**Kick-off: radar satellite for ocean, ice and ozone**

Weather services and ice patrols need all-weather radar images, sea winds and sea heights from polar orbit. We will build one Earth observation satellite a year.

**Instruments**
- Imaging radar at 5.3 GHz, looking to one side of the track. Aperture at least 9 m along track and 0.9 m across, flat within 3 mm in orbit.
- Wind radar in the same band, with beams 45° ahead, square to the track and 45° behind. The outer antennas must be at least 3.2 m long, the middle one 2 m.
- A nadir altimeter with an aperture of at least 1 m.
- An infrared radiometer, a microwave sounder and an ozone spectrometer, each with a clear view of the Earth.

Instrument electronics arrive as finished boxes. One transmitter with 4.8 kW peak and a single output serves both 5.3 GHz radars.

**Platform**
- 2 kW from sunlight at the start of life, on a 28 V bus, with an eclipse in each orbit.
- At least 10 N m s of momentum storage on each axis.
- At least 200 kg of hydrazine.
- Everything that moves must work in vacuum and hold its position at 0.005 g during orbit manoeuvres. Ground tests may take the weight off.

**Launch**
- Mass: 2,294 kg drained, 2,516 kg fuelled.
- Folded, it must stay within 1,825 mm of the launch axis.
- Loads: 4.5 g along that axis with 1.5 g across.
- The launcher holds us with a 1,194 mm clamp band. This needs a flange 1,215 mm across with a 15° ramp, and a 1,164 mm bore for the adapter's spigot.

**Cost**
Aim for 30 million euros for structure, antennas, mechanisms and propulsion, without instruments and launch. Only one is built a year, so tooling has nothing to be spread over.

Processes and suppliers are open.

## Design

**From the clamp band into the body**

The launch axis becomes X. Y is the flight path and Z points away from Earth. The body has three sections: service (0 to 960 mm), propulsion (to 1,650) and payload (to 2,700). The payload section is the largest, 2,100 by 2,410 mm, and its corners lie √(1,050² + 1,205²) = 1,598 mm from the axis, inside the 1,825 allowed.

The cost aim settles the main material. Carbon struts and honeycomb walls would be lighter, but they need mandrels, bonding presses and a potted insert at every screw. I take aluminium plate, sheet and tube, which can be cut, milled, turned, bent or spun with little or no dedicated tooling. A 6 mm wall weighs 6 × 2.7 = 16 kg/m², where a thin-skinned sandwich would weigh about 4. The whole satellite therefore comes to an estimated 2,518 kg drained, over the limit, and I size the structure for 2,740 kg fuelled.

That gives 2,740 × 4.5 × 9.81 = 121 kN along X. Across it is 40 kN, acting about 1.52 m above the base plate, or 61 kN m. Four corner posts on the base plate would be the simplest frame. But 30 kN at each corner, some 860 mm outside the ring, bends a metre's width of 12 mm plate to over 1,000 MPa. So a rolled tube of 1,194 by 3 mm continues the line of the clamp band, and four 12 mm gussets lead the walls' load into it. The tube sees 11 MPa from thrust and 18 from bending. Ideal buckling is at 0.6 × 70,000 × 3/596 = 211 MPa, so even half of that leaves room. The worst loaded of the joint's 24 M8 screws carries 4 × 61/(24 × 1.144) = 8.9 kN from bending.

**Fuel**

A single 304 litre sphere would be 834 mm across. The propulsion section is 690 mm long, and the tube has about 730 mm left above the batteries, so the sphere would break through the floor that carries manifold and thrusters. Four 76 litre tanks fit side by side. With 222 kg of hydrazine, at least 82 litres remain for gas, and the pressure falls from 22 to about 6 bar. The 2.5 mm titanium shell carries 2.2 × 263/(2 × 2.5) = 116 MPa away from the poles. Beside the port welds I estimate 212 MPa, to be proved by pressure test. The halves are spun and the ports turned, then welded. Every pipe steps at least 80 mm aside between fixed points, because the cold aluminium floor shrinks under the heated titanium.

**Ten metres of flat radar**

With one transmitter output, a passive slotted-waveguide antenna is the direct answer. Hundreds of small transmitters would break the cost aim. A guide 40 mm wide has a wavelength of 80 mm at 5.3 GHz, so its slots stand 40 mm apart. Ten trays of 24 guides are milled from plate and closed with 0.5 mm slotted sheet. They make five panels on a 2 m pitch. The fore wing folds under the fixed centre panel first, and the aft wing under both.

Hinges alone would not keep it flat. The stop is 29 mm from the hinge axis, so 0.1 mm of slack there moves a tip 4 m away by 14 mm. I put a folding truss behind each wing. Its longeron passes about 0.3 m or more from the inner hinge, and the same slack then costs 1.3 mm. Sprung pins with tapered noses latch the knee and the outer fold, and wedge out their play. The inner hinge can overrun by 1°, so its motor always draws the knee on to its stop.

**Holding the antennas off the body**

A box of 6 mm plate, 1.9 by 1.3 m and 1.2 m long, would weigh about 125 kg. Twenty-one aluminium struts need about 9 kg of tube, plus turned ends and nodes. The struts aim at the centres of bowl-shaped nodes, so they mainly push and pull. The longest joins nodes 1.59 m apart. At 36 by 1.5 mm it buckles at 6.5 kN, against an estimated 4.7 kN at launch. A 30 mm tube would buckle at 3.7.

The outer wind antennas are 3.6 m long and swing 145° on skewed hinges to lie beside the body. The middle one, 2.3 m long, is fixed. The altimeter's 1.2 m dish is spun from 2 mm sheet, and a bonded dome stiffens it from behind. Its horn stands on three fixed legs with its mouth at the focus, 691 mm out.

**Power that folds into a box**

Rigid panels of 28 m² would weigh about 85 kg before the cells. At 2.4 by 1 m there would be twelve, most with a hinge line of their own to open and latch. I choose two pleated blankets, 2.4 m wide, whose cells and backing weigh 11 kg a wing. Each folds into 80 pleats in a box 600 mm high. Spring motors open a scissor mast to 6.1 m from the box's centre, while a winch pays out a lanyard. Box and masts use up much of the mass saved, but one winch controls a whole wing. The springs push with an estimated 68 N at full reach, and 40 N of that stretches the blanket.

The array must follow the Sun without end, so its cables run through a hollow shaft to a slip ring. Two wings give 60 A, and four 20 A tracks each way carry 80.

**One motor for ten jobs**

All eight deployment hinges and both winches use the same family of stepper with a self-locking 200:1 gearhead: 0.42 × 200 × 0.36 = 30 N m at stall, rated at 15. The shoulder needs most, an estimated 10 N m at 0.004 g, so 12.5 at 0.005 g. Its two dry bushes stand 391 mm apart. The array drive has 288:1 and is rated at 26 N m, against about 14 needed. Two bearings 82 mm apart carry its shaft.

No gearhead should see launch loads. Fifteen ties with pyrotechnic nuts clamp the folded parts: eleven of 12 kN, and four of 1 kN on the blankets' lids.

Each reaction wheel has a steel rim of 5.4 kg between radii of 95 and 120 mm. At 2,000 rpm it stores 13 N m s, and about 10.8 at the bus's lowest 23 V.

**Cables, assembly, service**

Radar cables cross each fold along its axis, where they only twist. One power cable bears 43 A in vacuum and the payload draws 78, so each main feed has two. But at the bus's lowest 23 V the payload takes 78 × 28/23 = 95 A, and the radar amplifier's supply 52 through a single cable. Both need one cable more, which the model doesn't have yet.

Tube, base plate and longerons come first, then the array drive, tanks and pipes. Walls follow, most of them already equipped. The truss is built in a jig. Radar, wind antennas and array go on last, with their weight hung from rigs. The batteries sit on a 1,070 mm plate that passes through the launch ring, so they can be changed until the satellite goes on to the launcher.

**Check against the brief**

- Radar aperture: met, 9.99 by 1.0 m for 9 by 0.9, leaning 30° to look to one side of the track. Flatness: to be tested, but heat can spoil it. Each kelvin between longeron and panels moves the tip by 23 × 10⁻⁶ × 2,400 × 4,000/300 = 0.7 mm of the 3 allowed. The temperatures in orbit have to be worked out; as slack may take 1.3 mm, beyond about 2 K both panels and truss must be of carbon fibre. Longerons alone would not do, for the aluminium panels would then shrink and grow against them.
- Wind antennas: met, 3.6 and 2.3 m for 3.2 and 2, at the angles asked. The middle one shades roughly the first 0.2 m of each outer one, and the effect on their beams has to be worked out. Altimeter: met, 1.2 m for 1.
- One transmitter for both 5.3 GHz radars: drawn, with a waveguide switch on its output. Whether that bears the peak power is to be tested.
- Views of the other three instruments: to be tested.
- Power: missed at the nominal 28 V of a bus that moves between 23 and 37. The cells are rated 2.2 kW at 37 V, but the shunt regulator holds them at the bus's voltage, where they give about 60 × 28 = 1.7 kW. A converter that keeps them at 37 V must replace it, and together with the array's cables it may lose at most 1 − 2/2.2 = 9%. Output at the real Sun angle: to be tested. For the eclipse, four batteries hold 4 × 24 × 29 = 2,800 W h: to be tested, once its load and length are worked out.
- Momentum: met. The rim has 0.063 kg m², so 10 N m s take 158 rad/s. There the motor, at 0.1 N m an ampere, generates 16 V of the lowest 23.
- Hydrazine: met, 222 kg for 200.
- Working in vacuum and holding at 0.005 g: the torques suffice on paper. Friction and cable stiffness are not in them: to be tested.
- Mass: missed, about 2,518 kg drained, 9.8% over, and 2,740 fuelled. This is the price of plain aluminium. To lose 224 kg, at least 224/(16 − 4) = 19 m² of the outer walls, which with the end panels measure about 27, must change from plate to sandwich, and more to make up for the weight of the inserts. It costs presses and inserts, and the walls' strength and heat flow have to be worked out anew. The model that follows has neither these walls nor the new converter yet, and it can't be released until both, the added cables and the additions named at the end are in and the folded radius is settled.
- Folded radius: missed. The fixed horn reaches 2,421 mm, the whip antenna 2,310 and the array about 2,263. It needs a wider fairing, or a folding horn and whip and another place for the array.
- Launch loads: to be tested. My sums take parts singly, and vibration and heat of the whole are still open.
- Clamp band: met, 1,215 mm, 15° and 1,164 mm.
- Cost: not costed; every piece has to be priced before release. Plate and tube, one motor family and little special tooling serve it; the presses and inserts for the sandwich walls count against it.

Some weaker points stay open. The driver electronics are not doubled, so one dead board can leave the array folded: a second unit must be added. The wrist has no stop at the folded end of its range and needs a dowel there. The radar's coaxial probes must be tested at 4.8 kW peak in vacuum, after their margin against multipactor discharge is worked out.

design.py (build123d, millimetres) builds the pieces and their assembly, and ends with product, the parts list, where each made piece names the folder of its shop programs. Its other words: bodies: what moves as one, the first standing still; joins: how the copies of a body hold; joints: a tree, each at 0 in the pose drawn; stops: copies that meet at the end of a range; loops: pins that close a linkage; couples: gears, screws, belts and cables; cables: drawn only; order: each copy with the way it comes from, and how far; show: about six seconds of the product at work; stands: false if it is held, hung or bolted down; slings: cloth or cord fast to two bodies; bends: pressed aside as the other moves; yearly: how many are made in a year; spec: the ratings, loads, sizes and flows of such a product; drives: what moves each axis; balances: it walks, flies, swims or balances; tolerances: datums, sizes and fits that matter, by piece. Part 1 of 7:

FILE: design.py
"""X runs from the solar array to the antennas, Y is the flight path, Z the zenith."""
from collections import defaultdict
from math import acos, atan2, cos, degrees, dist, hypot, pi, radians, sin, sqrt, tan

from build123d import *


# Cut edges that no program breaks are deburred by hand before coating
# The load path and the hold-downs are sized for a launch of 4.5 g along X with 1.5 g across
X, Y, Z = Vector(1, 0, 0), Vector(0, 1, 0), Vector(0, 0, 1)
PITCH = {3: 0.5, 4: 0.7, 5: 0.8, 6: 1, 8: 1.25, 10: 1.5, 12: 1.75, 14: 2}  # ISO metric coarse
CLEARANCE = {3: 3.4, 4: 4.5, 5: 5.5, 6: 6.6, 8: 9, 12: 13.5}
BOND = 0.1  # room for the adhesive in a round seat, on diameter
TUBE_BOND = 0.4  # the same in a tube's bore as drawn, which strays by 0.2; glass beads in the adhesive centre the spigot
CUTTER_CORNER = 6.5  # inside corners of milled outlines
RUN = 0.03  # play of a ground pin in its reamed hole

# Body: service module, propulsion section, payload module
SERVICE_END, PLATFORM_END, PAYLOAD_END = 960, 1650, 2700
PLATFORM_Y, PLATFORM_Z = 975, 1125  # half width and half height
PAYLOAD_Y, PAYLOAD_Z = 1050, 1205
STEP_X, STEP_Z = 2550, -280  # below this level the payload module ends early, for the dish
WALL, THIN_WALL, BASE_PLATE, INSULATION_T = 6, 4, 12, 0.5
LONGERON, BEAM = 30, 25
INSIDE_Y, INSIDE_Z = PLATFORM_Y - WALL, PLATFORM_Z - WALL
BAY_Y, BAY_Z = PAYLOAD_Y - WALL, PAYLOAD_Z - WALL
SERVICE_SCREWS, PROPULSION_SCREWS, PAYLOAD_SCREWS = (80, 470, 860), (1060, 1520), (1720, 2440)
PLATE_SCREWS, WALL_LIP = (-450, 0, 450), 4  # the walls reach past the base plate, to leave metal round these screws
STAGGER = 30  # screws of neighbouring walls pass each other in a longeron
TUBE_D, TUBE_WALL, TUBE_SEAM = 1194, 3, 0.4  # central load tube
TUBE_LENGTH = SERVICE_END - WALL - BASE_PLATE
RING_BORE, RING_T, RING_BOLTS_R, RING_BOLTS, FLOOR_BOLTS = 1100, 20, 572, 24, 8  # 9 kN in each of the 24 at launch
GUSSET_T, GUSSET_FOOT, GUSSET_KNEE = 12, 100, 500  # four shear webs lead 41 kN each from the walls into the tube
GUSSET_WALL_SCREWS, GUSSET_FLOOR_SCREWS = range(520, 930, 55), range(630, 820, 60)
CORNER_T, CORNER_SCREWS = 40, (165, 205)  # blocks that tie the payload's walls to the longerons; their screws, from the walls' corner
SKIRT_D, SKIRT_H, SKIRT_T, SKIRT_LIP, SKIRT_FLAT, SKIRT_HOLE = 1666, 150, 3, 30, 620, 1090  # shades the batteries' radiator
LAUNCH_D, LAUNCH_BORE, LAUNCH_EDGE, LAUNCH_RAMP = 1215, 1164, 5.7, 15  # wedge flange for the launcher's clamp band 1194; the bore takes the adapter's spigot
LAUNCH_H, LAUNCH_COLLAR, LAUNCH_FILLET = 185, 25, 2  # separation plane below the base plate, and height of the ring up to its tube
BATTERY_PLATE_D, BATTERY_PLATE_T, BATTERY_HATCH, BATTERY_BOLTS_R = 1070, 10, 990, 515
FLOOR_WINDOWS = [(690, 830, 380), (240, 240, 300)]  # y, z and diameter in each quarter
BAY_WINDOW_X, BAY_WINDOW_Y, BAY_WINDOWS_Z = 2100, 500, (460, -740)  # in the cross walls
STIFFENER, STIFFENER_WINDOWS, STIFFENER_SCREW = (100, 10), (70, 100), 25  # ribs behind the payload's walls and panels: section, size and pitch of their windows, end screws
PANEL_RIBS = {"End panel": {-1: (-45, 445, 700), 1: (445,)}, "Step panel": {-1: (-980,), 1: (-980, -815, -545)}}  # fore and aft, under the feet of instruments and nodes
WEB_POST_SCREWS = {"End panel": (-45, 200, 445, 860), "Step panel": (-980, -815, -545)}
NODE_BLOCK, NODE_BLOCK_SCREWS = (180, 25), (50, 130, 160)  # it leads a truss node's load past the end panel into wall and deck
HARNESS_HOLE, HARNESS_AT, HARNESS_X, HARNESS_R, HARNESS_WINDOW = 120, (820, 860), 700, 722, 170
BATTERY_HOLES_X, BATTERY_HOLES_TURN = 320, 15

# Radiators: the wall, x from and to, across from and to
RIB_W, RIB_FLOOR = 10, 2
SERVICE_RADIATOR = dict(x=(165, 765), top=(150, 730), side=(150, 840), t=10, grooves=8)
MIDDLE_RADIATOR = dict(x=(970, 1640), top=(200, 969), side=(260, 1125), t=15, grooves=12)
MIRROR_T = 1.5
WIDE_MIRROR, NARROW_MIRROR = ((1815, 2150), (170, 755)), ((2285, 2450), (130, 800))
UPPER_MIRROR, LOWER_MIRROR = ((1805, 2535), (20, 945)), ((1760, 2370), (-950, -135))
CRADLES_X, CRADLE_Z, CRADLE, CRADLE_T, CRADLE_PAD_T = (1850, 2490), 670, (90, 330, 55), 3, 20  # launch cradles of the wind antennas

# Hold-downs: a tie of 12 kN clamps each folded part to a seat, until a pyrotechnic nut lets it go into its catcher or reel
TIE_HOLE, TIE_SCREWS, TIE_FLANGE = 10, 16, (42, 20, 5)
BOOT_T, TOE, TOE_H, INSTEP, HEEL = 20, 25, 25, 30, 70  # every boot has this toe for its catcher
ARM_HEEL, SHOE_ROOT, SHOES = 50, 100, {"Long shoe": CRADLES_X[0], "Short shoe": CRADLES_X[1]}
CRADLE_TIE_Z, ARM_TIE_Y, ARM_TIES_W, LEG_TIE_X, LEG_TIE_W = 625, -915, 125, 915, 154  # the leg's tie goes through a longeron
LEG_TIE_SCREWS, SHEAR_CONE = (800, 830, 945), (14, 16)  # more screws from that longeron into the top wall; spigot and base of the cones that take the array's side load
SPOOL, SPOOL_Y, SPOOL_LENGTHS = (60, 20), 600, {"Long spool": 115, "Short spool": 100}

# Bought electronics: length, width, height; all have a foot flange with holes for M5
FOOT_T, FOOT_LIP, SOCKET_H = 7, 24, 14
FOOT_HOLE = 5.8  # ISO 273 coarse, for feet that stand up to 790 apart
CASES = {"Battery": (340, 250, 210), "Computer": (380, 280, 220), "Shunt regulator": (480, 320, 240), "Transponder": (260, 200, 140),
         "Gyro pack": (300, 280, 200), "Distribution unit": (400, 300, 220), "Radar amplifier": (700, 320, 240), "Amplifier supply": (600, 380, 260),
         "Radar processor": (520, 420, 260), "Tape recorder": (560, 400, 280), "Altimeter electronics": (560, 460, 240), "Wind electronics": (480, 380, 220),
         "Waveguide switch": (420, 300, 160), "Data transmitter": (520, 380, 220), "Payload power unit": (480, 340, 220), "Ozone spectrometer": (620, 480, 300),
         "Radiometer": (560, 520, 470), "Microwave sounder": (320, 300, 260), "Magnetic torquer": (760, 70, 60), "Earth sensor": (130, 180, 120),
         "Top sun sensor": (110, 420, 130), "Sun sensor": (100, 300, 90), "Small sun sensor": (50, 80, 40), "Ranging unit": (130, 260, 110),
         "Laser reflector": (180, 180, 110), "Whip antenna": (50, 70, 1180), "Data antenna": (140, 140, 220),
         "Radiometer electronics": (260, 200, 150), "Pyro unit": (260, 200, 140), "Command antenna": (90, 90, 250)}

# Propulsion
TANK_R, TANK_T, TANK_POLE, TANK_BEAD = 263, 2.5, 8, 4  # 76 litres each, 22 bar; a pole is flat only under its port's flange
TANK_RING_R, TANK_RING_T, TANK_BOLTS_R, TANK_WASHER = (260, 300), 6, 288, (18, 6)
TANK_PORT, PORT_FLANGE, PORT_BORE = (10, 20), (16, 3), 5  # the hole in a pole, and how far the stub stands out of it
TANK_BLANKET_T, TANK_BLANKET_FROM, TANK_BLANKET_GAP = 2, 12, 0.2
VANE_R, VANE_W, VANE_T, VANE_FOOT = 257, 40, 1, 36
TANK_OFFSET, TANK_DECK_X, TANK_DECK = 480, 1305, 1620
POST_T, POST_ASIDE, POST_FOOT, POST_HEAD, POST_WINDOW = 12, 284, (460, 690), (540, 760), 150  # a plate on each side of each tank, from the tube's ring to the tank's; 1.6 kN each
POST_FLOOR_SCREWS, POST_DECK_SCREW, POST_TANK_SCREWS = (580, 660), 560, 48
PIPE_D, PIPE_WALL, PIPE_BEND, PIPE_X, MANIFOLD_R = 6.35, 0.7, 20, 1000, 62  # 1/4 inch fuel pipe
PIPE_H, FILL_PORT_H = PIPE_X - SERVICE_END, 56  # over floor or deck
PIPE_STEP, PIPE_STEPS_R = 80, (240, 600, 930)  # a side step between each two fixed points gives way when the cold floor shrinks under the heated pipe
PIPE_CLIPS_R = {"Block pipe": (430,), "Rail pipe": (560,), "Tank pipe": (520,), "Gas pipe": (330,), "Fill pipe": (420, 780)}
GAS_RISER_R, GAS_TOP_X, FILL_VALVE_L, FILL_VALVE_SCREWS = 370, 1639, 45, 22
HEATER_BAND, HEATER_T, THERMOSTAT = (7, 19), 0.15, (6, 30, 4)  # a foil of 40 W round each tank, which loses 26 W to a bay at -45 C
PIPE_CLIP, WELD_SOCKET = (60, 10), (9, 8)
BLOCK_Y, RAIL_Z, RAIL_INLET = 905, 1065, 1020  # from the body's axis
BLOCK_INLET, BLOCK_TURN, NOZZLE_CANT = 70, 8, 14  # a block's middle line of thrust meets the centre of mass; its nozzles pass 100 and 70 to each side of that
RECESS_X, RECESS_Z = (1130, 1470), (-250, 90)  # window of a side thruster block
RAIL_NOZZLES, NOZZLE_D = (1065, 1530), 50

# Reaction wheel
WHEEL_BASE_D, WHEEL_BASE_T, WHEEL_BOLTS_R = 330, 11, 156
WHEEL_WALL_R, WHEEL_WALL_H = (122, 150), 36
WHEEL_SEAL = (261, 3)  # O-ring, bore and cord
STATOR_D, STATOR_BORE, STATOR_Z, STATOR_H, ROTOR_D, ROTOR_BORE = 70, 51, 34, 10, 49.8, 40
STATOR_BOSS_D, FLYWHEEL_WINDOWS = 82, (62, 25)
WHEEL_BEARING, WHEEL_BEARINGS_Z = (15, 28, 7), (30, 67)  # 71902
SPINDLE_CAP, SPINDLE_FLANGE, SPINDLE_Z, SPINDLE_PILOT, SPINDLE_BOLTS_R = (19, 3), (52, 7), 16, 3, 20
SPINDLE_TOP = WHEEL_BEARINGS_Z[1] + WHEEL_BEARING[2]
FLYWHEEL_D, FLYWHEEL_RIM, FLYWHEEL_Z, FLYWHEEL_H, FLYWHEEL_WEB, SPOKES = 240, 25, 66, 40, 8, 6
WHEEL_COVER_R, WHEEL_COVER_H, WHEEL_COVER_T, WHEEL_COVER_FLANGE, WHEEL_COVER_BOLTS_R, FEEDTHROUGH_Z = 124, 79, 2, 148, 141, 24
CLAMP_RING_R, CLAMP_RING_T, CLAMP_SCREWS = (130, 150), 8, 12  # 1 bar and the seal lift the cover with 8 kN
WHEEL_COVER_CROWN = (30, 45)  # radius of its flat and rise of its cone, which bears 1 bar
WHEEL_BOARD, WHEEL_BOARD_AT, WHEEL_BOARD_Z, WHEEL_BOARD_HOLES = (56, 90), 72, 16, (46, 80)
WHEEL_INLET, PHASE_SOCKET, HALL_SOCKET = (1, 38), (-3, -35), (-20, 4)  # first pins, on the board
WHEEL_BRIDGES_Y = -20  # the row of bridge chips, whose heat goes through a gap pad into the base
BOARD_T, PLUG_H, SUPPLY_SOCKET, BUS_SOCKET = 1.6, 11, -13, 3  # the sockets stand to the left and right of a board's inlet

# Mechanism drive unit: three boards of four stepper drivers
DRIVER_BOARD, DRIVER_BOARD_HOLES, DRIVER_BOARDS_AT, DRIVER_BOARD_Z = (80, 130), (70, 120), (-90, 0, 90), 12
DRIVER_INLET, DRIVER_CHANNELS, MOTOR_SOCKET = (0, 57), ((-19, 8), (-19, -30), (19, 8), (19, -30)), (-9, -5)
DRIVER_CASE, DRIVER_CASE_WALL, DRIVER_LID_T = (300, 160, 44), 10, 2
DRIVER_CHIP, GAP_PAD = (3, -14), (14, 60, 5.5)  # a chip's place in its channel; the pad under each pair of chips, before it is squeezed to 5

# Deployment hinge, the same in arm, radar and wind antennas
LEAF_T, LEAF_GAP, CHEEK_R, LUG_R = 15, 0.5, 42, 16
PIN_D, BUSH_D, SHAFT_LENGTH, SHAFT_FLAT = 10, 12, 30, 4.5
CROSS_PIN_D, CROSS_PIN_Z = 4, 1.5 * LEAF_T + LEAF_GAP  # ISO 8752; it shears at 56 N m, the motor stalls at 30
MOTOR_EARS, MOTOR_FLANGE_T = 32, 5
GEARHEAD_D, GEARHEAD_L, STEPPER_SIDE, STEPPER_L = 42, 55, 42.3, 40  # NEMA 17
STOP_D, STOP_AT, SWITCH_AT = 6, 29, (17, 15.5)  # the lug's edge covers the switch 2 degrees before the stop; the motor's potentiometer reads the rest
LATCH_AT, LATCH_THREAD, LATCH_PIN, LATCH_STROKE, KNEE_LATCH = (29, 4), 14, 10, 6, 60
LATCH_TAPER, LATCH_SPARE, LUG_HOLE, LINK_HOLE = 8, 2.5, 9.3, 9.4  # the pin's cone finds a hole that is 0.7 short, wedges it against the stop, and has travel left for one that is 0.35 past
INNER_OVERRUN = 0.5  # the inner radar hinges' dowels stand back by 1 degree, so that the motor can always draw the knee on to its stop
HINGE_RIB, HINGE_RIB_GAP, FOOT_SCREWS = (36, 15), 5, 10  # bar that carries the leaves: section, distance from the hinge line, screws from its middle
FOOT_P = HINGE_RIB_GAP + HINGE_RIB[0] / 2

# Array drive
DRIVE_Z, ARRAY_TURN = 950, -3
DRIVE_BEARING, DRIVE_BEARINGS_Z = (50, 66, 8), (12, -70)
HOUSING_D, HOUSING_FLANGE, HOUSING_BOLTS_R = 90, (130, 8), 55
DRIVE_BORE, DRIVE_SHAFT_END, GEAR_BOLTS_R, SHIM_T = 28, -78, 19.5, 0.5
DRIVE_MODULE, WHEEL_TEETH, PINION_TEETH, GEAR_FACE = 1, 200, 34, 12
DRIVE_CENTRES = DRIVE_MODULE * (WHEEL_TEETH + PINION_TEETH) / 2
MOTOR_PLATE_Z, MOTOR_PLATE_T, INDEX_R, PINION_HUB = -108, 8, 86, 9
PILLARS, PILLAR_D, PILLAR_SPIGOT = ((-120, 0), (95, 80), (95, -80)), 25, (10, 6)
DOWEL, DOWELS_R, MOTOR_PILOT, WASHER_T = (8, 20), 56, (20, 2), 3  # dowels, spigots and pilot keep the gears' centres within 0.15
SLIP_RING = (56, 70, 80)  # diameter, length, flange

# Array arm, in the frame that the drive turns: x and y
ROOT_D, ROOT_WALL, ROOT_START, ROOT_PLUG_L, YOKE_X, YOKE_T = 100, 3, 28, 28, -460, 50
YOKE_DOWEL, YOKE_DOWEL_BORE, YOKE_DOWELS_R = (8.01, 40), 7.98, 38  # two dowels, 8 m6 in P7, clock the yoke and carry the drive's torque
YOKE_DOWEL_SEAT, YOKE_DOWEL_HOLE = 16, 20  # how deep they and their holes go into the yoke
SHOULDER, KNEE, WRIST = (-590, -80), (-1085, -580), (-1555, -740)
RAIL_D, RAIL_WALL, RAIL_BEND, RAIL_W, RAIL_END = 60, 2, 300, 180, 60
RUNG_T, RUNG_W, ARM_CABLES_W = 20, 76, 70
ARM_SPAN = RAIL_W + LEAF_T / 2 + LEAF_GAP / 2
SHOULDER_SWING, WRIST_SWING = 83, 90
ARRAY_CENTRE, ARRAY_CANT = (-2395, -855), 59.5
WRIST_STOWED = 180 - ARRAY_CANT - SHOULDER_SWING  # the array box then stands on its leg, parallel to the front wall

# Array box and wings: u across the wing, n toward the Sun, w along the wing
WING_W, BOX_W, BOX_H, BOX_BACK, BOX_FRONT, BOX_T, BOX_BEND = 2400, 2440, 600, -109, 80, 5, 8
DECK_H, BLANKET_ROOT, BLANKET_T, FOIL_T = 250, 90, 0.5, 0.3
ROOT_LEADER, TIP_LEADER, WIRE_W, WIRE_PITCH, WIRE_SLANT, LEADER_TIES = 540, 290, 16, 80, 1 / 5, 240
CELL_TAB, TAB_PAD, TAB_PITCH, POLE_GAP = 14, 28, 200, 8  # the cell strings' tabs come through the blanket in staggered rows
LID_T, TIP_BAR, TIP_CHANNEL = 2, (76, 40), (200, 25, 2)
PLEATS, PLEAT_HINGE, CUSHION = 80, 8, (2200, 72, 20)  # pleats of 74.3 lie flat on the deck, 104 high; two cushions give 4.5 each when the lid is down
TENSIONER_AT, TENSIONER_D, TENSIONER_TRAVEL = (1150, 16), 24, 12  # each way; an eclipse shortens the mast by 11
TENSIONER_SPRING = 10  # room for its coil spring at the end of the stroke
BOX_RIB, BOX_RIB_T, BOX_RIB_U, STEM_SCREWS = (440, 35, 80), 25, 387, 28  # length, height and stem of the ribs that join leg and brackets to the deck
BOX_WEB, BOX_WEB_T, BOX_WEB_SCREWS = (400, 800), 20, (425, 590, 775)  # from back to deck along the box; it carries the lids' release nuts
LID_TIES_U, LID_TIE_N, LID_STRAP = (620, -700), -10.5, (44, 190, 12)  # two ties of 1 kN beside each stack press it with 1.3 kN, where it needs 0.7
LEG_ROOT, LEG_HEEL, LEG_KNEE = 160, 45, (-118, 85)
STAY_RISE, STAY_BAR, STAY_AT_LEG, STAY_AT_WRIST = 40, (30, 20), (65, 95, 125), (955, 985, 1015)  # a V from the leg's foot to both wrist brackets, and its screws along it
WRIST_WEB, WRIST_WEB_T = (110, 550), 3  # from and to, along the brackets' edges
DECK_WALL, DECK_SCREWS = 2, 80
BRACKET_FOOT, BOX_HARNESS_U = (180, 500), 340
MAST_ARM, MAST_WALL, MAST_LONG, MAST_SHORT, MAST_OPEN = (40, 19), 1.5, 2020, 980, 80  # section, pin to pin, width at the side pins
MAST_BASE, MAST_HEAD, MAST_LAYERS = 70, 55, (-44, -23.5)
MAST_MODULE, MAST_TEETH, MAST_FACE, MAST_SLEEVE_D, MAST_GEAR_N, MAST_GEAR_L = 2, 30, 10, 20, -73.5, 59.5
MAST_PIN_Z, MAST_INSERT = 15, 60
INSERT_W, INSERT_T = (size - 2 * MAST_WALL - TUBE_BOND for size in MAST_ARM)
MAST_PIVOT = MAST_MODULE * MAST_TEETH / 2
MAST_END_RISE = sqrt(MAST_SHORT**2 - (MAST_OPEN / 2 - MAST_PIVOT) ** 2)
MAST_CROSS_RISE = sqrt(MAST_LONG**2 - MAST_OPEN**2)
WING_TIP = MAST_BASE + 2 * (MAST_END_RISE + MAST_CROSS_RISE) + MAST_HEAD
WING_STROKE, BAR_TOP = WING_TIP - BOX_H / 2, WING_TIP - TENSIONER_TRAVEL
SPRING_CASE = (56, 30)
WINCH_U, DRUM_D, DRUM_FLANGE_D, DRUM_L, LANYARD_D = 130, 40, 56, 38, 2
LANYARD_PLATE, WINCH_BUSH, WINCH_PILLARS = (80, 50, 4), (16, 18), 40

# Slotted guides; the channel is that of WR159 within 0.4
GUIDE_W, GUIDE_H, GUIDE_WALL, GUIDE_CORNER, FACE_T = 40, 20, 1.5, 8.5, 0.5
GUIDE_PITCH, TRAY_H = GUIDE_W + GUIDE_WALL, GUIDE_H + GUIDE_WALL
SLOT, SLOT_PITCH, SLOT_OFFSET, COUPLING_SLOT, COUPLING_TILT = (26, 3), 40, 4, (26, 5), 20
COUPLER_W, FEED_TILT = 38.6, 45  # at 5.3 GHz half a wavelength in a coupling guide this wide is the guides' pitch
PROBE_HOLE, PROBE_BLOCK, PROBE_AT = 6, (16, 14), 20  # a coaxial probe stands a quarter wave from its guide's cap

# Radar antenna: u across, y along, n out of its back
RADAR_AT, RADAR_TILT = (3870, 0, -190), 30
PANEL, PANEL_GAP, RADAR_GUIDES = 2000, 6, 24
SUBARRAY = (PANEL - PANEL_GAP) / 2
RADAR_W = RADAR_GUIDES * GUIDE_PITCH + GUIDE_WALL
EDGE_RAIL = (22, 22, 1.5)
COUPLER_H, FEED, FEED_U, IRIS_D = 12, (41, 12, 1.2), 1.5 * GUIDE_PITCH, 28  # as wide inside as a coupling guide: its irises are 12 waves of 83 apart, and feed both subarrays in phase
FEED_LENGTH, FEED_PROBE, RADAR_INPUT = SUBARRAY + 4 * GUIDE_PITCH, GUIDE_PITCH / 2, 2.5 * GUIDE_PITCH
MID_RIB, LEG_PIVOT_N = (860, 45, 20), 28
OUTER_AXIS_N, INNER_AXIS_N = 65, {-1: -50, 1: -150}  # the fore wing folds under the centre panel first, the aft wing under both
OUTER_SPAN, INNER_SPAN = 470, 538
APEX_U, APEX_N, LEG_D, LEG_WALL, LEG_BEND = 130, 480, 24, 2, 100
LEG_FOOT_STRAIGHT, LEG_APEX_STRAIGHT = 110, {"inner": 90, "outer": 150}
LEG_SPAN = hypot(PANEL / 2, APEX_N - LEG_PIVOT_N)
LEG_FOOT_U, LEG_APEX_U = MID_RIB[0] / 2 + LEG_D / 2 + 0.5, {"inner": 47.5, "outer": 22.5}
LINK_D, LINK_WALL, LINK_TONGUE, LINK_END = 40, 1.5, 19, 100
CRANK_ROOT, CRANK_KNEE = (600, 200), (1780, 363)  # y and n; the knee stands a little off the straight line
KEEL_T, CRANK_U, MOUNT_RIB_Y = 20, APEX_U + LINK_D + 0.5, 850
KNEE_PLATE, KNEE_PLAY = (-52, 90, 60), 0.1  # from and to, about the knee, and width

# Wind antennas
WIND_HINGE, WIND_HEADING, WIND_TILT, WIND_SKEW, WIND_SWING = (4360, 950, 580), 45, 45, 19, 145
WIND_LENGTH, WIND_GUIDES, WIND_START, WIND_SPAN = 3600, 6, 44, 125
MID_LENGTH, MID_GUIDES, MID_AT, MID_TILT = 2300, 8, (4530, 0, 230), 40
BACKING_H, BACKING_WALL, WIND_GUIDE = 25, 2, (45, 25, 1.5)
UPPER_FEED, LOWER_FEED, BRIDGE_AT, CROSS_FEED = (330, 1963), (969, 2702), 1925, (42, 20, 1.7)
CROSS_LENGTH, FEED_COVER, IRIS_SHIFT = 9 * GUIDE_PITCH, (90, 60, 1.5), 4  # irises and ports stand off a cross guide's centre line
FEED_SHIFT = {"Wind": 2 * SLOT_PITCH, "Middle": 7 * SLOT_PITCH}  # of a tray's coupling slots toward the antenna's middle
PORT_D, PORT_WALL, PORT_LIP, CAP_T = 26, 1, 24, 1.5  # filled with PTFE, a port passes all above 4.7 GHz; the smaller hole in the cross guide shuts its plug in
WIND_PLATE_X, WIND_PLATE_T, FLAP_HALF, FLAP_SPAN, HANGERS_Y = (4090, 4500), 6, 170, (-330, -35), 420
WIND_FOOT, WIND_ROOT, WIND_NODES = 130, 200, ((4200, 0), (4270, 490))

# Altimeter dish and instruments
DISH_AT, DISH_D, DISH_DEPTH, DISH_FLAT, DISH_T = (2900, 0, -1560), 1200, 130, 40, 2
DISH_BLEND = 100  # the flat at a reflector's vertex runs into the paraboloid at this radius
DOME_FLAT, DOME_T, DOME_DEPTH, DISH_HOLE = 70, 1.5, 368, 30
COLUMN, DOME_VENT = (70, 20), 20  # the column between dish and dome, and the cross hole that lets their air out through its bore during launch
DOME_SEAT, DOME_LIP, DOME_RING_T, COLUMN_SCREWS = 467, 14, 12, 25  # the dome's lip is bonded to the dish's back at this radius, and carries it
STAY_T, STAY_TURN, STAY_TOE, STAY_SCREWS = 16, 18, 11, (635, 657)  # two stays hold that lip to the bottom wall
DOME_POINTS = ((210, 30), (340, 120), (420, 260), (440, 370), (443, 410))  # radius and height along the dome
HORN_L, HORN_BORE, HORN_PROBE, HORN_LEG_D, HORN_LEG_R, HORN_LEG_FROM = 130, (24, 50), 43, 20, 510, 42
SOUNDER_D, SOUNDER_DEPTH, SOUNDER_FEED = 600, 100, (16, 25)  # the feed's tube, and its screws from the axis
SCAN_TILT, SCAN_MIRROR_D, OZONE_SWEEP = 23.5, 110, 15.5
MIRROR_BACK, MIRROR_FLAT, COUNTERWEIGHT = 16, 54, (20, 8.7, 45)  # it balances the slanted mirror in both planes, and is trimmed on a balancing machine
SCAN_AT, SCAN_SPAN, SCAN_REACH, TELESCOPE = (-1082, 165), 450, 185, (120, 100)  # middle of the scan bracket on the end panel, and room between its legs
SCAN_SCREWS = ((-150, 8), (-150, 75), (130, 130), (115, 195))  # beside the ribs behind the panel
OZONE_BRACKET_Z, OZONE_SNOUT = 140, (150, 80, 110)  # the snout's place, width and reach
BRACKET_T, BRACKET_BEND, BRACKET_BASE = 6, 9, 90

# Truss
STRUT_D, STRUT_WALL, STRUT_END, STRUT_NECK, SPIGOT_L = 36, 1.5, 45, (19, 12), 40  # up to 5 kN at launch
NODE_R, NODE_INSIDE, NODE_DEPTH, NODE_SEAT, NODE_WALL, NODE_SPOTS = 50, 39, 37, 49, 9, (22, 14)  # a bowl, faced outside for each strut and inside for its M8
NODE_FLANGE, NODE_T, NODE_BOLTS_R, NODE_CABLE = 66, 6, 57, (60, 60)  # the last is azimuth and elevation of the hole for the altimeter's cable
UPPER_NODE_LEAN, STEP_NODES = (19, 16), ((0, -400), (280, -980))  # toward the body and inward; y and z
MOUNT_PAD_D, STRAP, STRAP_SCREWS = 140, (36, 6, 90), (560, 590)  # two straps tie the middle wind antenna to the radar's mount ribs: width, thickness, bonded leg
UPPER_NODE, RADAR_NODE_U, END_NODE_Y, END_NODES_Z = (3565, 700, 1130), 470, 950, (1105, -180)


# ---------------------------------------------------------------- Layout: where each copy sits, what holds it, and when it goes in

PLACES, BODIES, HOLES = defaultdict(list), defaultdict(list, platform=[]), defaultdict(dict)
JOINS, ORDER, JOINTS, STOPS, LOOPS, COUPLES, DRIVES, SLINGS, BENDS, CABLES = ([] for _ in range(10))
BARE = defaultdict(list)  # patches of each wall that its insulation leaves open
PLUGS = {}  # body, point and direction of each socket that a cable ends in


def frame(origin, x=X, z=Z):
    return Plane(origin, x, z).location


def carried(place, point):
    return (place * Pos(point)).position


def turned_by(place, way):
    return carried(place, way) - place.position


def polar(r, angle):
    return r * cos(radians(angle)), r * sin(radians(angle))


def heading(a, b):
    return degrees(atan2(b[1] - a[1], b[0] - a[0]))


def corners(width, height):
    return [(i * width / 2, j * height / 2) for i in (-1, 1) for j in (-1, 1)]


def circle(r, count, start=0):
    return [polar(r, start + 360 * k / count) for k in range(count)]


def bend_end(t, radius, angle):
    """Where the flat leg starts after a bend of a sheet that lies on z = 0 and ends at x = 0: its middle plane, with X along the leg."""
    mid, up = radius + t / 2, 1 if angle > 0 else -1
    return Pos(mid * sin(radians(abs(angle))), 0, t / 2 + up * mid * (1 - cos(radians(angle)))) * Rot(0, -angle, 0)


def place_of(copy):
    piece, _, number = copy.rpartition("-")
    return PLACES[piece][int(number) - 1]


class Bench:
    """A frame to lay pieces out in, with the body that they move with and the list of steps that fits them."""

    def __init__(self, place, body, steps):
        self.place, self.body, self.steps = place, body, steps

    def at(self, place=Location(), body=None):
        return Bench(self.place * place, body or self.body, self.steps)

    def aside(self, place=Location(), body=None):
        return Bench(self.place * place, body or self.body, [])

    def point(self, *point):
        return list(carried(self.place, Vector(*point)))

    def way(self, *way):
        return list(turned_by(self.place, Vector(*way)).normalized())

    def add(self, piece, place=Location(), **joined):
        PLACES[piece].append(self.place * place)
        copy = f"{piece}-{len(PLACES[piece])}"
        BODIES[self.body].append(copy)
        for kind, others in joined.items():
            JOINS.extend([copy, other, kind] for other in ([others] if isinstance(others, str) else others))
        return copy

    def step(self, copies, way, travel):
        self.steps.append({"put": copies, "from": self.way(way), "travel": travel})

    def weave(self, copies, *moves):
        """A way in of several straight moves, given from the place outward."""
        self.steps.append({"put": copies, "path": [list(turned_by(self.place, move)) for move in moves]})

    def put(self, piece, place=Location(), way=None, travel=150, **joined):
        """One copy, which comes from its own +Z unless another way is given."""
        copy = self.add(piece, place, **joined)
        self.step([copy], way or turned_by(place, Z), travel)
        return copy

    def fit(self, group, name, way, travel=300):
        self.steps.append({"group": name, "steps": group.steps})
        self.step(["@" + name], way, travel)

    def hole(self, copy, place, d, depth, tapped=False):
        own = place_of(copy).inverse() * self.place * place
        key = tuple(round(v, 2) for v in (*own.position, *turned_by(own, Z)))
        HOLES[copy.rpartition("-")[0]][key] = (own, d, depth, tapped)

    def screws(self, d, length, spots, through, into, z=0, travel=None, aside=None, clearance=None):
        """A set of cap screws whose heads bear on the level z; they give their holes to the pieces that they join."""
        places = [Pos(x, y, z) for x, y in spots]
        for place in places:
            for copy in through:
                self.hole(copy, place, clearance or CLEARANCE[d], length)
            self.hole(into, place, d, length, tapped=True)
        screws, travel = [self.add(f"Screw M{d}x{length}", place) for place in places], travel or length + 10
        if aside is None:
            self.step(screws, Z, travel)
        else:
            self.weave(screws, Z * travel, aside)

    def grommet(self, copy, place, d, wall):
        self.hole(copy, place, d, wall + 1)
        self.put(f"Grommet {d}x{wall}", place, travel=20, glue=copy)

    def bare(self, copy, length, width=None):
        """Without a width the patch is round."""
        BARE[copy.rpartition("-")[0]].append((place_of(copy).inverse() * self.place, length, width))

    def insulate(self, copy, z=WALL, way=1):
        piece = copy.rpartition("-")[0]
        Bench(place_of(copy), self.body, self.steps).put(piece + " insulation", Pos(0, 0, z), Z * way, 30, glue=copy)

    def joint(self, name, on, moves, swing=None, kind="hinge", **more):
        JOINTS.append({"name": name, "type": kind, "on": on, "moves": moves, "at": self.point(0, 0, 0), "axis": self.way(Z), **({"range": list(swing)} if swing else {}), **more})

    def loop(self, first, second):
        LOOPS.append({"between": [first, second], "at": self.point(0, 0, 0), "axis": self.way(Z)})

    def plug(self, name, point, way=Z):
        PLUGS[name] = self.via(point, way)

    def run(self, *points):
        return [(self.body, carried(self.place, point)) for point in points]

    def via(self, point, way):
        return [self.body, self.point(point), self.way(way)]


ARRAY_ROOT, ARRAY = Pos(0, 0, DRIVE_Z) * Rot(ARRAY_TURN, 0, 0), Pos(*ARRAY_CENTRE) * Rot(0, 0, ARRAY_CANT)
LID_LIPS = [(u, (BOX_BACK + BOX_FRONT) / 2 + n, -WING_TIP - TIP_CHANNEL[1]) for u, n in corners(BOX_W, TIP_CHANNEL[0])]
AXIS_HEIGHT = -min(carried(ARRAY_ROOT * ARRAY, lip).Z for lip in LID_LIPS)  # the tip of the lower wing is the lowest point
SATELLITE = Bench(Pos(0, 0, AXIS_HEIGHT), "platform", ORDER)
FLIP = Rot(180, 0, 0)


def gear_motor(bench, name, output_body, into, piece="Hinge motor", screw=12, turn=0):
    """A geared stepper with its flange on z = 0 and its shaft along +Z, screwed on by its two ears."""
    unit = [bench.add(piece), bench.at(Rot(0, 0, turn), output_body).add(piece + " shaft")]
    bench.step(unit, -Z, 40)
    bench.at(FLIP).screws(5, screw, [(0, MOTOR_EARS), (0, -MOTOR_EARS)], [], into, z=MOTOR_FLANGE_T)
    bench.plug(name, (0, 0, -GEARHEAD_L - STEPPER_L - 8), -Z)
    return unit


def cross_pin(bench, z, length, hub, shaft):
    bench.put(f"Spring pin {CROSS_PIN_D}x{length}", frame((0, -length / 2, z), X, Y), travel=length + 10, press=[hub, shaft])


def pivot_screw(bench, length, nut=False, into=None, depth=13):
    """A shoulder screw with its head on z = 0."""
    bench.put(f"Shoulder screw 10x{length}", travel=length + 20)
    if nut:
        bench.put("Lock nut M8", Pos(0, 0, -length) * FLIP, travel=20)
    if into:
        bench.hole(into, Pos(0, 0, -length), 8, depth, tapped=True)


def bond_bushes(bench, piece, length, pins, into):
    """Bushes about the given frames, which lie in the middle of their holes with Z along the pin."""
    bench.step([bench.add(piece, pin * Pos(0, 0, -length / 2), glue=into) for pin in pins], turned_by(pins[0], Z), length + 10)


def swung(hinge, angle):
    """The move that folds what hangs on a hinge, whose axis is the frame's Z."""
    return hinge * Rot(0, 0, angle) * hinge.inverse()


def tie_end(seat, piece, into, through=(), depth=TOE_H):
    """A release nut, bolt catcher or tie reel on z = 0, over the hole for its tie."""
    unit = seat.put(piece, travel=40)
    seat.screws(4, 10, [(way * TIE_SCREWS, 0) for way in (-1, 1)], [], into, z=TIE_FLANGE[2])
    for copy in (into, *through):
        seat.hole(copy, Location(), TIE_HOLE, depth)
    seat.plug(unit, (0, 0, 50))
    return unit


def shear_cone(seat, into):
    seat.hole(into, Location(), SHEAR_CONE[0], BASE_PLATE)
    seat.put("Shear cone", travel=20, glue=into)


def lay_boot(sole, piece, way, **joined):
    """A plate that stands on its seat when its part is folded: X runs along its sole from the tie, Y away from the seat."""
    fitted = sole.aside()
    boot = fitted.put(piece, Pos(0, 0, -BOOT_T / 2), **joined)
    tie_end(fitted.at(frame((0, TOE_H, 0), X, Y)), "Bolt catcher", boot)
    sole.fit(fitted, boot, way, 60)
    return boot


def lay_latch(seat, name):
    """A sprung pin whose bevel rides up on the part that arrives from +X, and drops into its hole; its knob draws it back for folding on the ground."""
    unit = [seat.add("Latch"), seat.at(body=name).add("Latch pin")]
    seat.step(unit, -Z, 40)
    seat.at(FLIP).joint(name, seat.body, name, (0, LATCH_STROKE), "slide", holds_by=unit)


class Hinge:
    """Two bushed cheeks on one body and two lugs on the other: a geared stepper turns one lug, a pin carries the other,
    dowels stop the lugs when it is open and an inductive switch reports it. The axis is Z; the leaves' screw holes let it be set in a jig."""

    def __init__(self, name, place, span, outside, paddle, sense, overrun=0):
        self.name, self.place, self.span, self.outside, self.paddle, self.sense, self.overrun = name, place, span, outside, paddle, sense, overrun
        self.cheeks, self.lugs, self.stops = {}, {}, {}

    def level(self, side, of_cheek):
        """Middle of a cheek or lug along the axis."""
        return side * (self.span + (1 if of_cheek == self.outside else -1) * (LEAF_GAP + LEAF_T) / 2)

    def on(self, bench):
        return Bench(self.place, bench.body, bench.steps)

    def cheek(self, bench, piece, side, way=None):
        bench, self.cheek_body = self.on(bench), bench.body
        toward_lug = -side if self.outside else side
        made = bench.aside(Pos(0, 0, self.level(side, True)))
        cheek = self.cheeks[side] = made.put(piece, Pos(0, 0, -LEAF_T / 2))
        made.put("Hinge bush", Pos(0, 0, -LEAF_T / 2), travel=20, press=cheek)
        stop = Rot(0, 0, self.paddle) * frame((STOP_AT, -self.sense * (LUG_R + STOP_D / 2 + self.overrun), -toward_lug * LEAF_T / 2), X, Z * toward_lug)
        self.stops[side] = made.put("Stop dowel", stop, travel=20, glue=cheek)  # retaining compound
        bench.fit(made, f"{self.name} cheek {side:+}", way or Z * side, 60)
        return cheek

    def leaf_screws(self, bench, leaf, side, of_cheek, spots, into):
        face = self.level(side, of_cheek) + side * LEAF_T / 2
        self.on(bench).at(frame((0, 0, face), X, Z * side)).screws(5, 25, [(x, y * side) for x, y in spots], [leaf], into)

    def on_rib(self, bench, piece, rib, foot, of_cheek):
        """Screws both cheeks, or both lugs, to the ends of a rib whose middle lies at foot."""
        for side in (-1, 1):
            if of_cheek:
                leaf = self.cheek(bench, piece, side)
            else:
                leaf = self.lugs[side] = self.on(bench).put(piece, Pos(0, 0, self.level(side, False) - LEAF_T / 2), Z * side, 60)
                self.lug_body = bench.body
            self.leaf_screws(bench, leaf, side, of_cheek, [(foot[0] + k * FOOT_SCREWS, foot[1]) for k in (-1, 1)], rib)

    def close(self, bench, motor_side, swing, lug_moves=True, latched=False, **more):
        fixed = Bench(self.place * Rot(0, 0, self.paddle), self.cheek_body, bench.steps)
        for side in (motor_side, -motor_side):
            outward = side if self.outside else -side
            face = fixed.at(frame((0, 0, self.level(side, True) + outward * LEAF_T / 2), X, Z * -outward))
            lug = face.at(body=self.lug_body)
            if side == motor_side:
                _, shaft = motor = gear_motor(face, self.name, self.lug_body, self.cheeks[side])
            else:
                shaft = lug.put("Hinge pin", way=-Z, travel=40)
                switch = face.at(Pos(SWITCH_AT[0], self.sense * outward * SWITCH_AT[1]))
                switch.put("End switch", Pos(0, 0, LEAF_T - 0.5), -Z, 30)
                switch.put("Switch nut", FLIP, travel=30)
                switch.plug(self.name + " switch", (0, 0, LEAF_T - 40.5), -Z)
                if latched:
                    lay_latch(face.at(Pos(LATCH_AT[0], -self.sense * outward * LATCH_AT[1]) * Rot(0, 0, -90 * self.sense * outward)), self.name + " latch")
            cross_pin(lug, CROSS_PIN_Z, 30, self.lugs[side], shaft)
        pair, sense = ((self.cheek_body, self.lug_body), self.sense) if lug_moves else ((self.lug_body, self.cheek_body), -self.sense)
        fixed.at(frame((0, 0, 0), X, Z * sense)).joint(self.name, *pair, (0, swing), **more)
        if not self.overrun:
            STOPS.append({"joint": self.name, "at": 0, "between": [self.lugs[motor_side], self.stops[motor_side]]})
        # The motor winds the lug against its stop, which takes up all play, and the gearbox locks itself there
        DRIVES.append({"joint": self.name, "by": motor, "rated": 15, "peak": 30, "speed": 3})  # 0.42 N m, 200 to 1, 36% efficient; rated at half of that


# Body

SIDES = {"front": -Y, "rear": Y, "top": Z, "bottom": -Z}
LONGERONS = corners(2 * INSIDE_Y - LONGERON, 2 * INSIDE_Z - LONGERON)
BEAM_Y, BEAM_LEVELS = BAY_Y - BEAM / 2, (BAY_Z - BEAM / 2, STEP_Z + WALL + BEAM / 2, BEAM / 2 - BAY_Z)
BAY_X, TANK_X = PLATFORM_END + WALL, TANK_DECK_X + WALL + TANK_WASHER[1] + TANK_RING_T / 2
TANKS, OVER_LONGERONS = corners(2 * TANK_OFFSET, 2 * TANK_OFFSET), PLATFORM_END - SERVICE_END + 50
TANK_REACH, PORT_REACH, BLOCK_ASIDE = hypot(TANK_OFFSET, TANK_OFFSET), TANK_R + TANK_T + TANK_PORT[1], -sum(RECESS_Z) / 2
BATTERY_WAYS = [Vector(0, *polar(way, BATTERY_HOLES_TURN)) for way in (-1, 1)]


def across_body(x):
    """A frame on the cross section at x: its X and Y are the body's Y and Z."""
    return frame((x, 0, 0), Y, X)


def on_wall(side, reach, x=0, across=0, inward=False):
    spot = X * x + SIDES[side] * reach + (Z if side in ("front", "rear") else Y) * across
    return frame(spot, X, SIDES[side] * (-1 if inward else 1))


def wall_screws(bench, side, reach, spots, through, into, length=20):
    sense = 1 if side in ("front", "top") else -1
    bench.at(on_wall(side, reach)).screws(6, length, [(x, sense * across) for x, across in spots], through, into)


def case_feet(piece):
    length, width, _ = CASES[piece]
    return corners(length + FOOT_LIP, width - 30) if min(length, width) >= 200 else [(way * (length + FOOT_LIP) / 2, 0) for way in (-1, 1)]


def mount(seat, piece, plate, length=12):
    """Screws a bought unit to a plate, and notes its socket."""
    unit = seat.put(piece, travel=100)
    seat.screws(5, length, case_feet(piece), [unit], plate, z=FOOT_T, clearance=FOOT_HOLE)
    seat.plug(unit, (0, 0, CASES[piece][2] + SOCKET_H))
    seat.bare(plate, CASES[piece][0] + 2 * FOOT_LIP, CASES[piece][1])
    return unit


def mount_outside(seat, piece, wall, aside=1):
    """A sensor or antenna on the outside; its lead goes through the wall beside it."""
    unit = mount(seat, piece, wall)
    hole = (0, aside * (CASES[piece][1] / 2 + 20), 0)
    seat.grommet(wall, Pos(hole), 16, WALL)
    seat.plug(unit + " side", (0, aside * CASES[piece][1] / 2, 25), Y * aside)
    seat.plug(unit + " hole", (*hole[:2], -WALL), -Z)
    return unit


def board_screws(bench, board, holes, into):
    bench.screws(3, 8, corners(*holes), [board], into, z=BOARD_T)


def inlet_plugs(board, name, inlet):
    for socket, x in (("supply", SUPPLY_SOCKET), ("bus", BUS_SOCKET)):
        board.plug(f"{name} {socket}", (inlet[0] + x + 2, inlet[1], PLUG_H))

def lay_wheel(seat, name, plate):
    wheel = seat.aside()
    rotor = wheel.at(body=name)
    base = wheel.put("Wheel base")
    spindle = wheel.put("Wheel spindle", travel=40)
    wheel.screws(5, 16, circle(SPINDLE_BOLTS_R, 4, 45), [spindle], base, z=SPINDLE_Z + SPINDLE_FLANGE[1])
    port = frame((WHEEL_WALL_R[1], 0, FEEDTHROUGH_Z), Y, X)
    wheel.hole(base, port, 14, WHEEL_WALL_R[1] - WHEEL_WALL_R[0] + 1)
    wheel.put("Feedthrough", port, travel=40, glue=base)  # its leads are plugged into the board before the flywheel goes on
    stator = wheel.put("Wheel stator", Pos(0, 0, STATOR_Z), travel=80, glue=base)
    board = wheel.at(Pos(WHEEL_BOARD_AT, 0, WHEEL_BOARD_Z))
    wheel.put("Gap pad", Pos(WHEEL_BOARD_AT, WHEEL_BRIDGES_Y, WHEEL_BASE_T) * Rot(0, 0, 90), travel=50, glue=base)
    board_screws(board, board.put("Wheel board", travel=40), WHEEL_BOARD_HOLES, base)
    running = rotor.aside()
    flywheel = running.put("Flywheel")
    magnets = running.put("Wheel rotor", Pos(0, 0, STATOR_Z - 2), -Z, 30, glue=flywheel)
    running.at(body=seat.body).put("Bearing spacer", Pos(0, 0, WHEEL_BEARINGS_Z[0] + WHEEL_BEARING[2]), travel=50)
    for z, way in zip(WHEEL_BEARINGS_Z, (-Z, Z)):
        running.step([running.add("Wheel bearing outer ring", Pos(0, 0, z), press=flywheel), running.at(body=seat.body).add("Wheel bearing inner ring", Pos(0, 0, z))], way, 50)
    wheel.fit(running, name + " rotor", Z, 80)
    wheel.screws(6, 12, [(0, 0)], [wheel.put("Spindle cap", Pos(0, 0, SPINDLE_TOP), travel=40)], spindle, z=SPINDLE_TOP + SPINDLE_CAP[1])
    wheel.put("Wheel seal", Pos(0, 0, WHEEL_WALL_H - 0.8), travel=100)
    cover = wheel.put("Wheel cover", Pos(0, 0, WHEEL_WALL_H + WHEEL_COVER_H + WHEEL_COVER_CROWN[1]) * FLIP, Z, 110)
    clamp = wheel.put("Clamp ring", Pos(0, 0, WHEEL_WALL_H + WHEEL_COVER_T), travel=130)
    wheel.screws(4, 20, circle(WHEEL_COVER_BOLTS_R, CLAMP_SCREWS, 180 / CLAMP_SCREWS), [clamp, cover], base, z=WHEEL_WALL_H + WHEEL_COVER_T + CLAMP_RING_T)
    seat.fit(wheel, name, Z, 100)
    seat.screws(5, 16, circle(WHEEL_BOLTS_R, 4, 45), [base], plate, z=WHEEL_BASE_T)
    seat.joint(name, "platform", name)
    seat.plug(name, (WHEEL_WALL_R[1] + 22, 0, FEEDTHROUGH_Z), X)
    DRIVES.append({"joint": name, "by": [stator, magnets], "rated": 0.2, "peak": 0.3, "speed": 12000})  # 0.1 N m an ampere, 2,000 rpm at 28 V
    seat.plug(name + " inside", (WHEEL_WALL_R[0] - 2, 0, FEEDTHROUGH_Z), -X)
    seat.plug(name + " stator", (STATOR_D / 2 - 2, 0, STATOR_Z + STATOR_H + 4), X + Z)
    inlet_plugs(board, name, WHEEL_INLET)
    board.plug(name + " phases", (PHASE_SOCKET[0] + 2.5, PHASE_SOCKET[1], PLUG_H))
    board.plug(name + " Hall sensors", (HALL_SOCKET[0], HALL_SOCKET[1] - 5, PLUG_H))


def lay_driver_unit(seat, plate):
    unit = seat.aside()
    case = unit.put("Driver case")
    for x in DRIVER_BOARDS_AT:
        board = unit.at(Pos(x, 0, DRIVER_BOARD_Z))
        unit.step([unit.add("Gap pad", Pos(x + u + DRIVER_CHIP[0], (v + DRIVER_CHANNELS[1][1]) / 2 + DRIVER_CHIP[1], FOOT_T), glue=case) for u, v in DRIVER_CHANNELS[::2]], Z, 50)
        board_screws(board, board.put("Driver board", travel=50), DRIVER_BOARD_HOLES, case)
    lid = unit.put("Driver lid", Pos(0, 0, DRIVER_CASE[2]), travel=30)
    unit.screws(4, 10, corners(DRIVER_CASE[0] - 80, DRIVER_CASE[1] - DRIVER_CASE_WALL), [lid], case, z=DRIVER_CASE[2] + DRIVER_LID_T)
    seat.fit(unit, "driver unit", Z, 100)
    seat.screws(5, 12, corners(DRIVER_CASE[0] + FOOT_LIP, DRIVER_CASE[1] - 30), [case], plate, z=FOOT_T)
    for k, x in enumerate(DRIVER_BOARDS_AT, 1):
        board, top = seat.at(Pos(x, 0, DRIVER_BOARD_Z)), DRIVER_CASE[2] + DRIVER_LID_T - DRIVER_BOARD_Z
        inlet_plugs(board, f"driver {k}", DRIVER_INLET)
        board.grommet(lid, Pos(DRIVER_INLET[0] - 4, DRIVER_INLET[1] - 2, top), 30, DRIVER_LID_T)
        for channel, (u, v) in enumerate(DRIVER_CHANNELS, 1):
            middle = u + MOTOR_SOCKET[0], v + MOTOR_SOCKET[1] - 10
            board.grommet(lid, Pos(*middle, top), 30, DRIVER_LID_T)
            board.plug(f"driver {k} motor {channel}", (*middle, PLUG_H))


def lay_frame(body):
    """Base plate, central tube, launch ring and longerons, with what sits on the plate."""
    inside, outside = body.at(across_body(BASE_PLATE)), body.at(across_body(0) * FLIP)
    plate = body.put("Base plate", across_body(0))
    core = inside.aside()
    shell = core.put("Central tube")
    rings = [core.put("Tube ring", Pos(0, 0, z), way, 40, glue=shell) for z, way in ((0, -Z), (TUBE_LENGTH - RING_T, Z))]
    body.fit(core, "central tube", X, 100)
    body.insulate(plate, -INSULATION_T, -1)
    skirt = outside.put("Skirt", Pos(0, 0, SKIRT_T))
    stub_tube = outside.aside()
    sleeve = stub_tube.put("Launch tube", Pos(0, 0, SKIRT_T))
    launch = stub_tube.put("Launch flange", Pos(0, 0, SKIRT_T), -Z, 40, glue=sleeve)
    stub_tube.put("Launch ring", Pos(0, 0, LAUNCH_H) * FLIP, Z, 40, glue=sleeve)
    body.fit(stub_tube, "launch ring", -X, 200)
    outside.screws(8, 50, circle(RING_BOLTS_R, RING_BOLTS, 180 / RING_BOLTS), [launch, skirt, plate], rings[0], z=SKIRT_T + RING_T)
    for w in (-ARM_TIES_W, ARM_TIES_W):
        tie_end(inside.at(Pos(ARM_TIE_Y, DRIVE_Z + w)), "Release nut", plate, depth=BASE_PLATE)
        shear_cone(outside.at(Pos(ARM_TIE_Y, -DRIVE_Z - w)), plate)
        outside.at(Pos(ARM_TIE_Y + (TOE - ARM_HEEL) / 2, -DRIVE_Z - w)).bare(plate, TOE + ARM_HEEL, BOOT_T)
    longerons = {}
    for y, z in LONGERONS:
        longerons[y > 0, z > 0] = inside.put("Longeron", Pos(y, z), travel=50)
        outside.screws(8, 30, [(y, -z)], [plate], longerons[y > 0, z > 0])
    for way in BATTERY_WAYS:
        body.grommet(shell, frame(X * BATTERY_HOLES_X + way * TUBE_D / 2, X, way), 25, TUBE_WALL)
    for place in (Pos(100, -800), Pos(800, 0) * Rot(0, 0, 90)):
        mount(inside.at(place), "Magnetic torquer", plate, 16)
    lay_wheel(inside.at(Pos(-700, -850) * Rot(0, 0, 90)), "wheel x", plate)
    return plate, shell, rings[1], longerons


def lay_gussets(body, plate, shell):
    return {side: body.put("Side gusset" if way.Y else "Top gusset", frame(X.cross(way) * -GUSSET_T / 2, X, X.cross(way)), X, SERVICE_END, glue=[plate, shell]) for side, way in SIDES.items()}


def lay_batteries(body, base):
    """The flight batteries go in last, through the launch ring, on a plate that is also their radiator."""
    pack = body.aside(across_body(0))
    plate = pack.put("Battery plate", Pos(0, 0, -BATTERY_PLATE_T))
    for y, z in corners(420, 280):
        mount(pack.at(Pos(y, z)), "Battery", plate, 16)
    body.fit(pack, "batteries", -X, 450)
    body.at(across_body(0) * FLIP).screws(6, 20, circle(BATTERY_BOLTS_R, 8), [plate], base, z=BATTERY_PLATE_T)


def stepped(*stations, side=1):
    """Corners of a pipe that leaves a manifold along X, and at each station in turn steps aside along Y, or back."""
    return [Vector(MANIFOLD_R, 0, 0), *(Vector(r, (k + corner) % 2 * side * PIPE_STEP, 0) for k, r in enumerate(stations) for corner in (0, 1))]


def fill_pipe_line():
    return [*stepped(*PIPE_STEPS_R), Vector(INSIDE_Z - FILL_VALVE_L, PIPE_STEP, 0)]


def rail_pipe_line():
    return [*stepped(*PIPE_STEPS_R[::2], side=-1), Vector(RAIL_INLET, 0, 0)]


def block_pipe_line():
    (out, back, _), end = PIPE_STEPS_R, Vector(BLOCK_Y, -BLOCK_ASIDE) - Vector(*polar(BLOCK_INLET, -BLOCK_TURN))
    return [*stepped(out), Vector(back, PIPE_STEP, 0), Vector(back, end.Y + (end.X - back) * tan(radians(BLOCK_TURN)), 0), end]


def tank_pipe_line():
    return [*stepped(PIPE_STEPS_R[0], TANK_REACH), Vector(TANK_REACH, 0, TANK_X - PORT_REACH - PIPE_X)]


def gas_pipe_line():
    port = TANK_DECK_X + WALL + PIPE_H
    over_tank = ((GAS_RISER_R, -PIPE_STEP, port), (GAS_RISER_R, -PIPE_STEP, GAS_TOP_X), (TANK_REACH, 0, GAS_TOP_X), (TANK_REACH, 0, TANK_X + PORT_REACH))
    return [*stepped(PIPE_STEPS_R[0], side=-1), *(Vector(r, aside, x - port) for r, aside, x in over_tank)]


def pipe_clips(bench, pipe, side, on, piece="Pipe clip", way=Z, travel=30):
    """The first clip stands under the pipe's side step, and a second one back on its line."""
    spots = zip(PIPE_CLIPS_R[pipe], (side * PIPE_STEP, 0))
    clips = [bench.add(piece, Pos(spot) * frame((-PIPE_CLIP[1] / 2, 0, 0), Y, X), glue=on) for spot in spots]
    bench.step(clips, way, travel)
    return clips


def lay_manifold(bench, piece, on):
    manifold = bench.put(piece)
    bench.screws(5, 12, circle(75, 2, 22.5), [manifold], on, z=FOOT_T)
    return manifold


def lay_fill_line(bench, manifold, on, height, way):
    """From a manifold to a fill and drain valve, whose capped nose stands out of the bottom wall."""
    line = bench.at(Rot(0, 0, -90))
    clips = pipe_clips(line, "Fill pipe", way, on, "Pipe clip" if height == PIPE_H else "Tall pipe clip")
    pipe = line.put("Fill pipe", Pos(0, 0, height) * (FLIP if way < 0 else Location()), Z, OVER_LONGERONS, weld=manifold, glue=clips)
    return line.put("Fill valve", frame((INSIDE_Z, way * PIPE_STEP, height), Z, X), travel=30, weld=pipe)


def lay_thrusters(seat, piece, feed, floor, feet, back):
    thrusters = seat.put(piece, way=X, travel=200, weld=feed)
    seat.screws(5, 12, [(0, feet), (0, -feet)], [thrusters], floor, z=FOOT_T)
    seat.plug(thrusters, (-back, 0, 200), -X)


def lay_tank(tank):
    """About its centre. It is welded by electron beam and proved before heater and blankets go on. Returns its ring, and its lower and upper port."""
    halves, ports = [], []
    for way in (-1, 1):
        half = tank.aside(frame((0, 0, 0), X, Z * way))
        halves.append(half.put("Tank half", Pos(0, 0, TANK_R) * FLIP))
        ports.append(half.put("Tank port", Pos(0, 0, TANK_R + TANK_T), travel=30, weld=halves[-1]))
        tank.fit(half, halves[-1], Z, TANK_R + 20)
        if way < 0:
            girth = tank.put("Tank ring", Pos(0, 0, -TANK_RING_T / 2), travel=30)
            tank.put("Tank vane", frame((0, VANE_T / 2, 0), X, -Y), Z, TANK_R + 20, weld=[halves[0], girth])
        JOINS.append([halves[-1], girth, "weld"])
    warm = tank.at(Rot(0, 0, 160))
    warm.plug(warm.put("Tank heater", travel=TANK_R + 30, glue=halves[1]), (TANK_R + TANK_T + THERMOSTAT[0], 0, HEATER_BAND[0] + THERMOSTAT[2] / 2), X + Z)
    for way, half in zip((-1, 1), halves):
        tank.put("Tank blanket", frame((0, 0, 0), X, Z * way), travel=TANK_R + 30, glue=half)
    return girth, ports
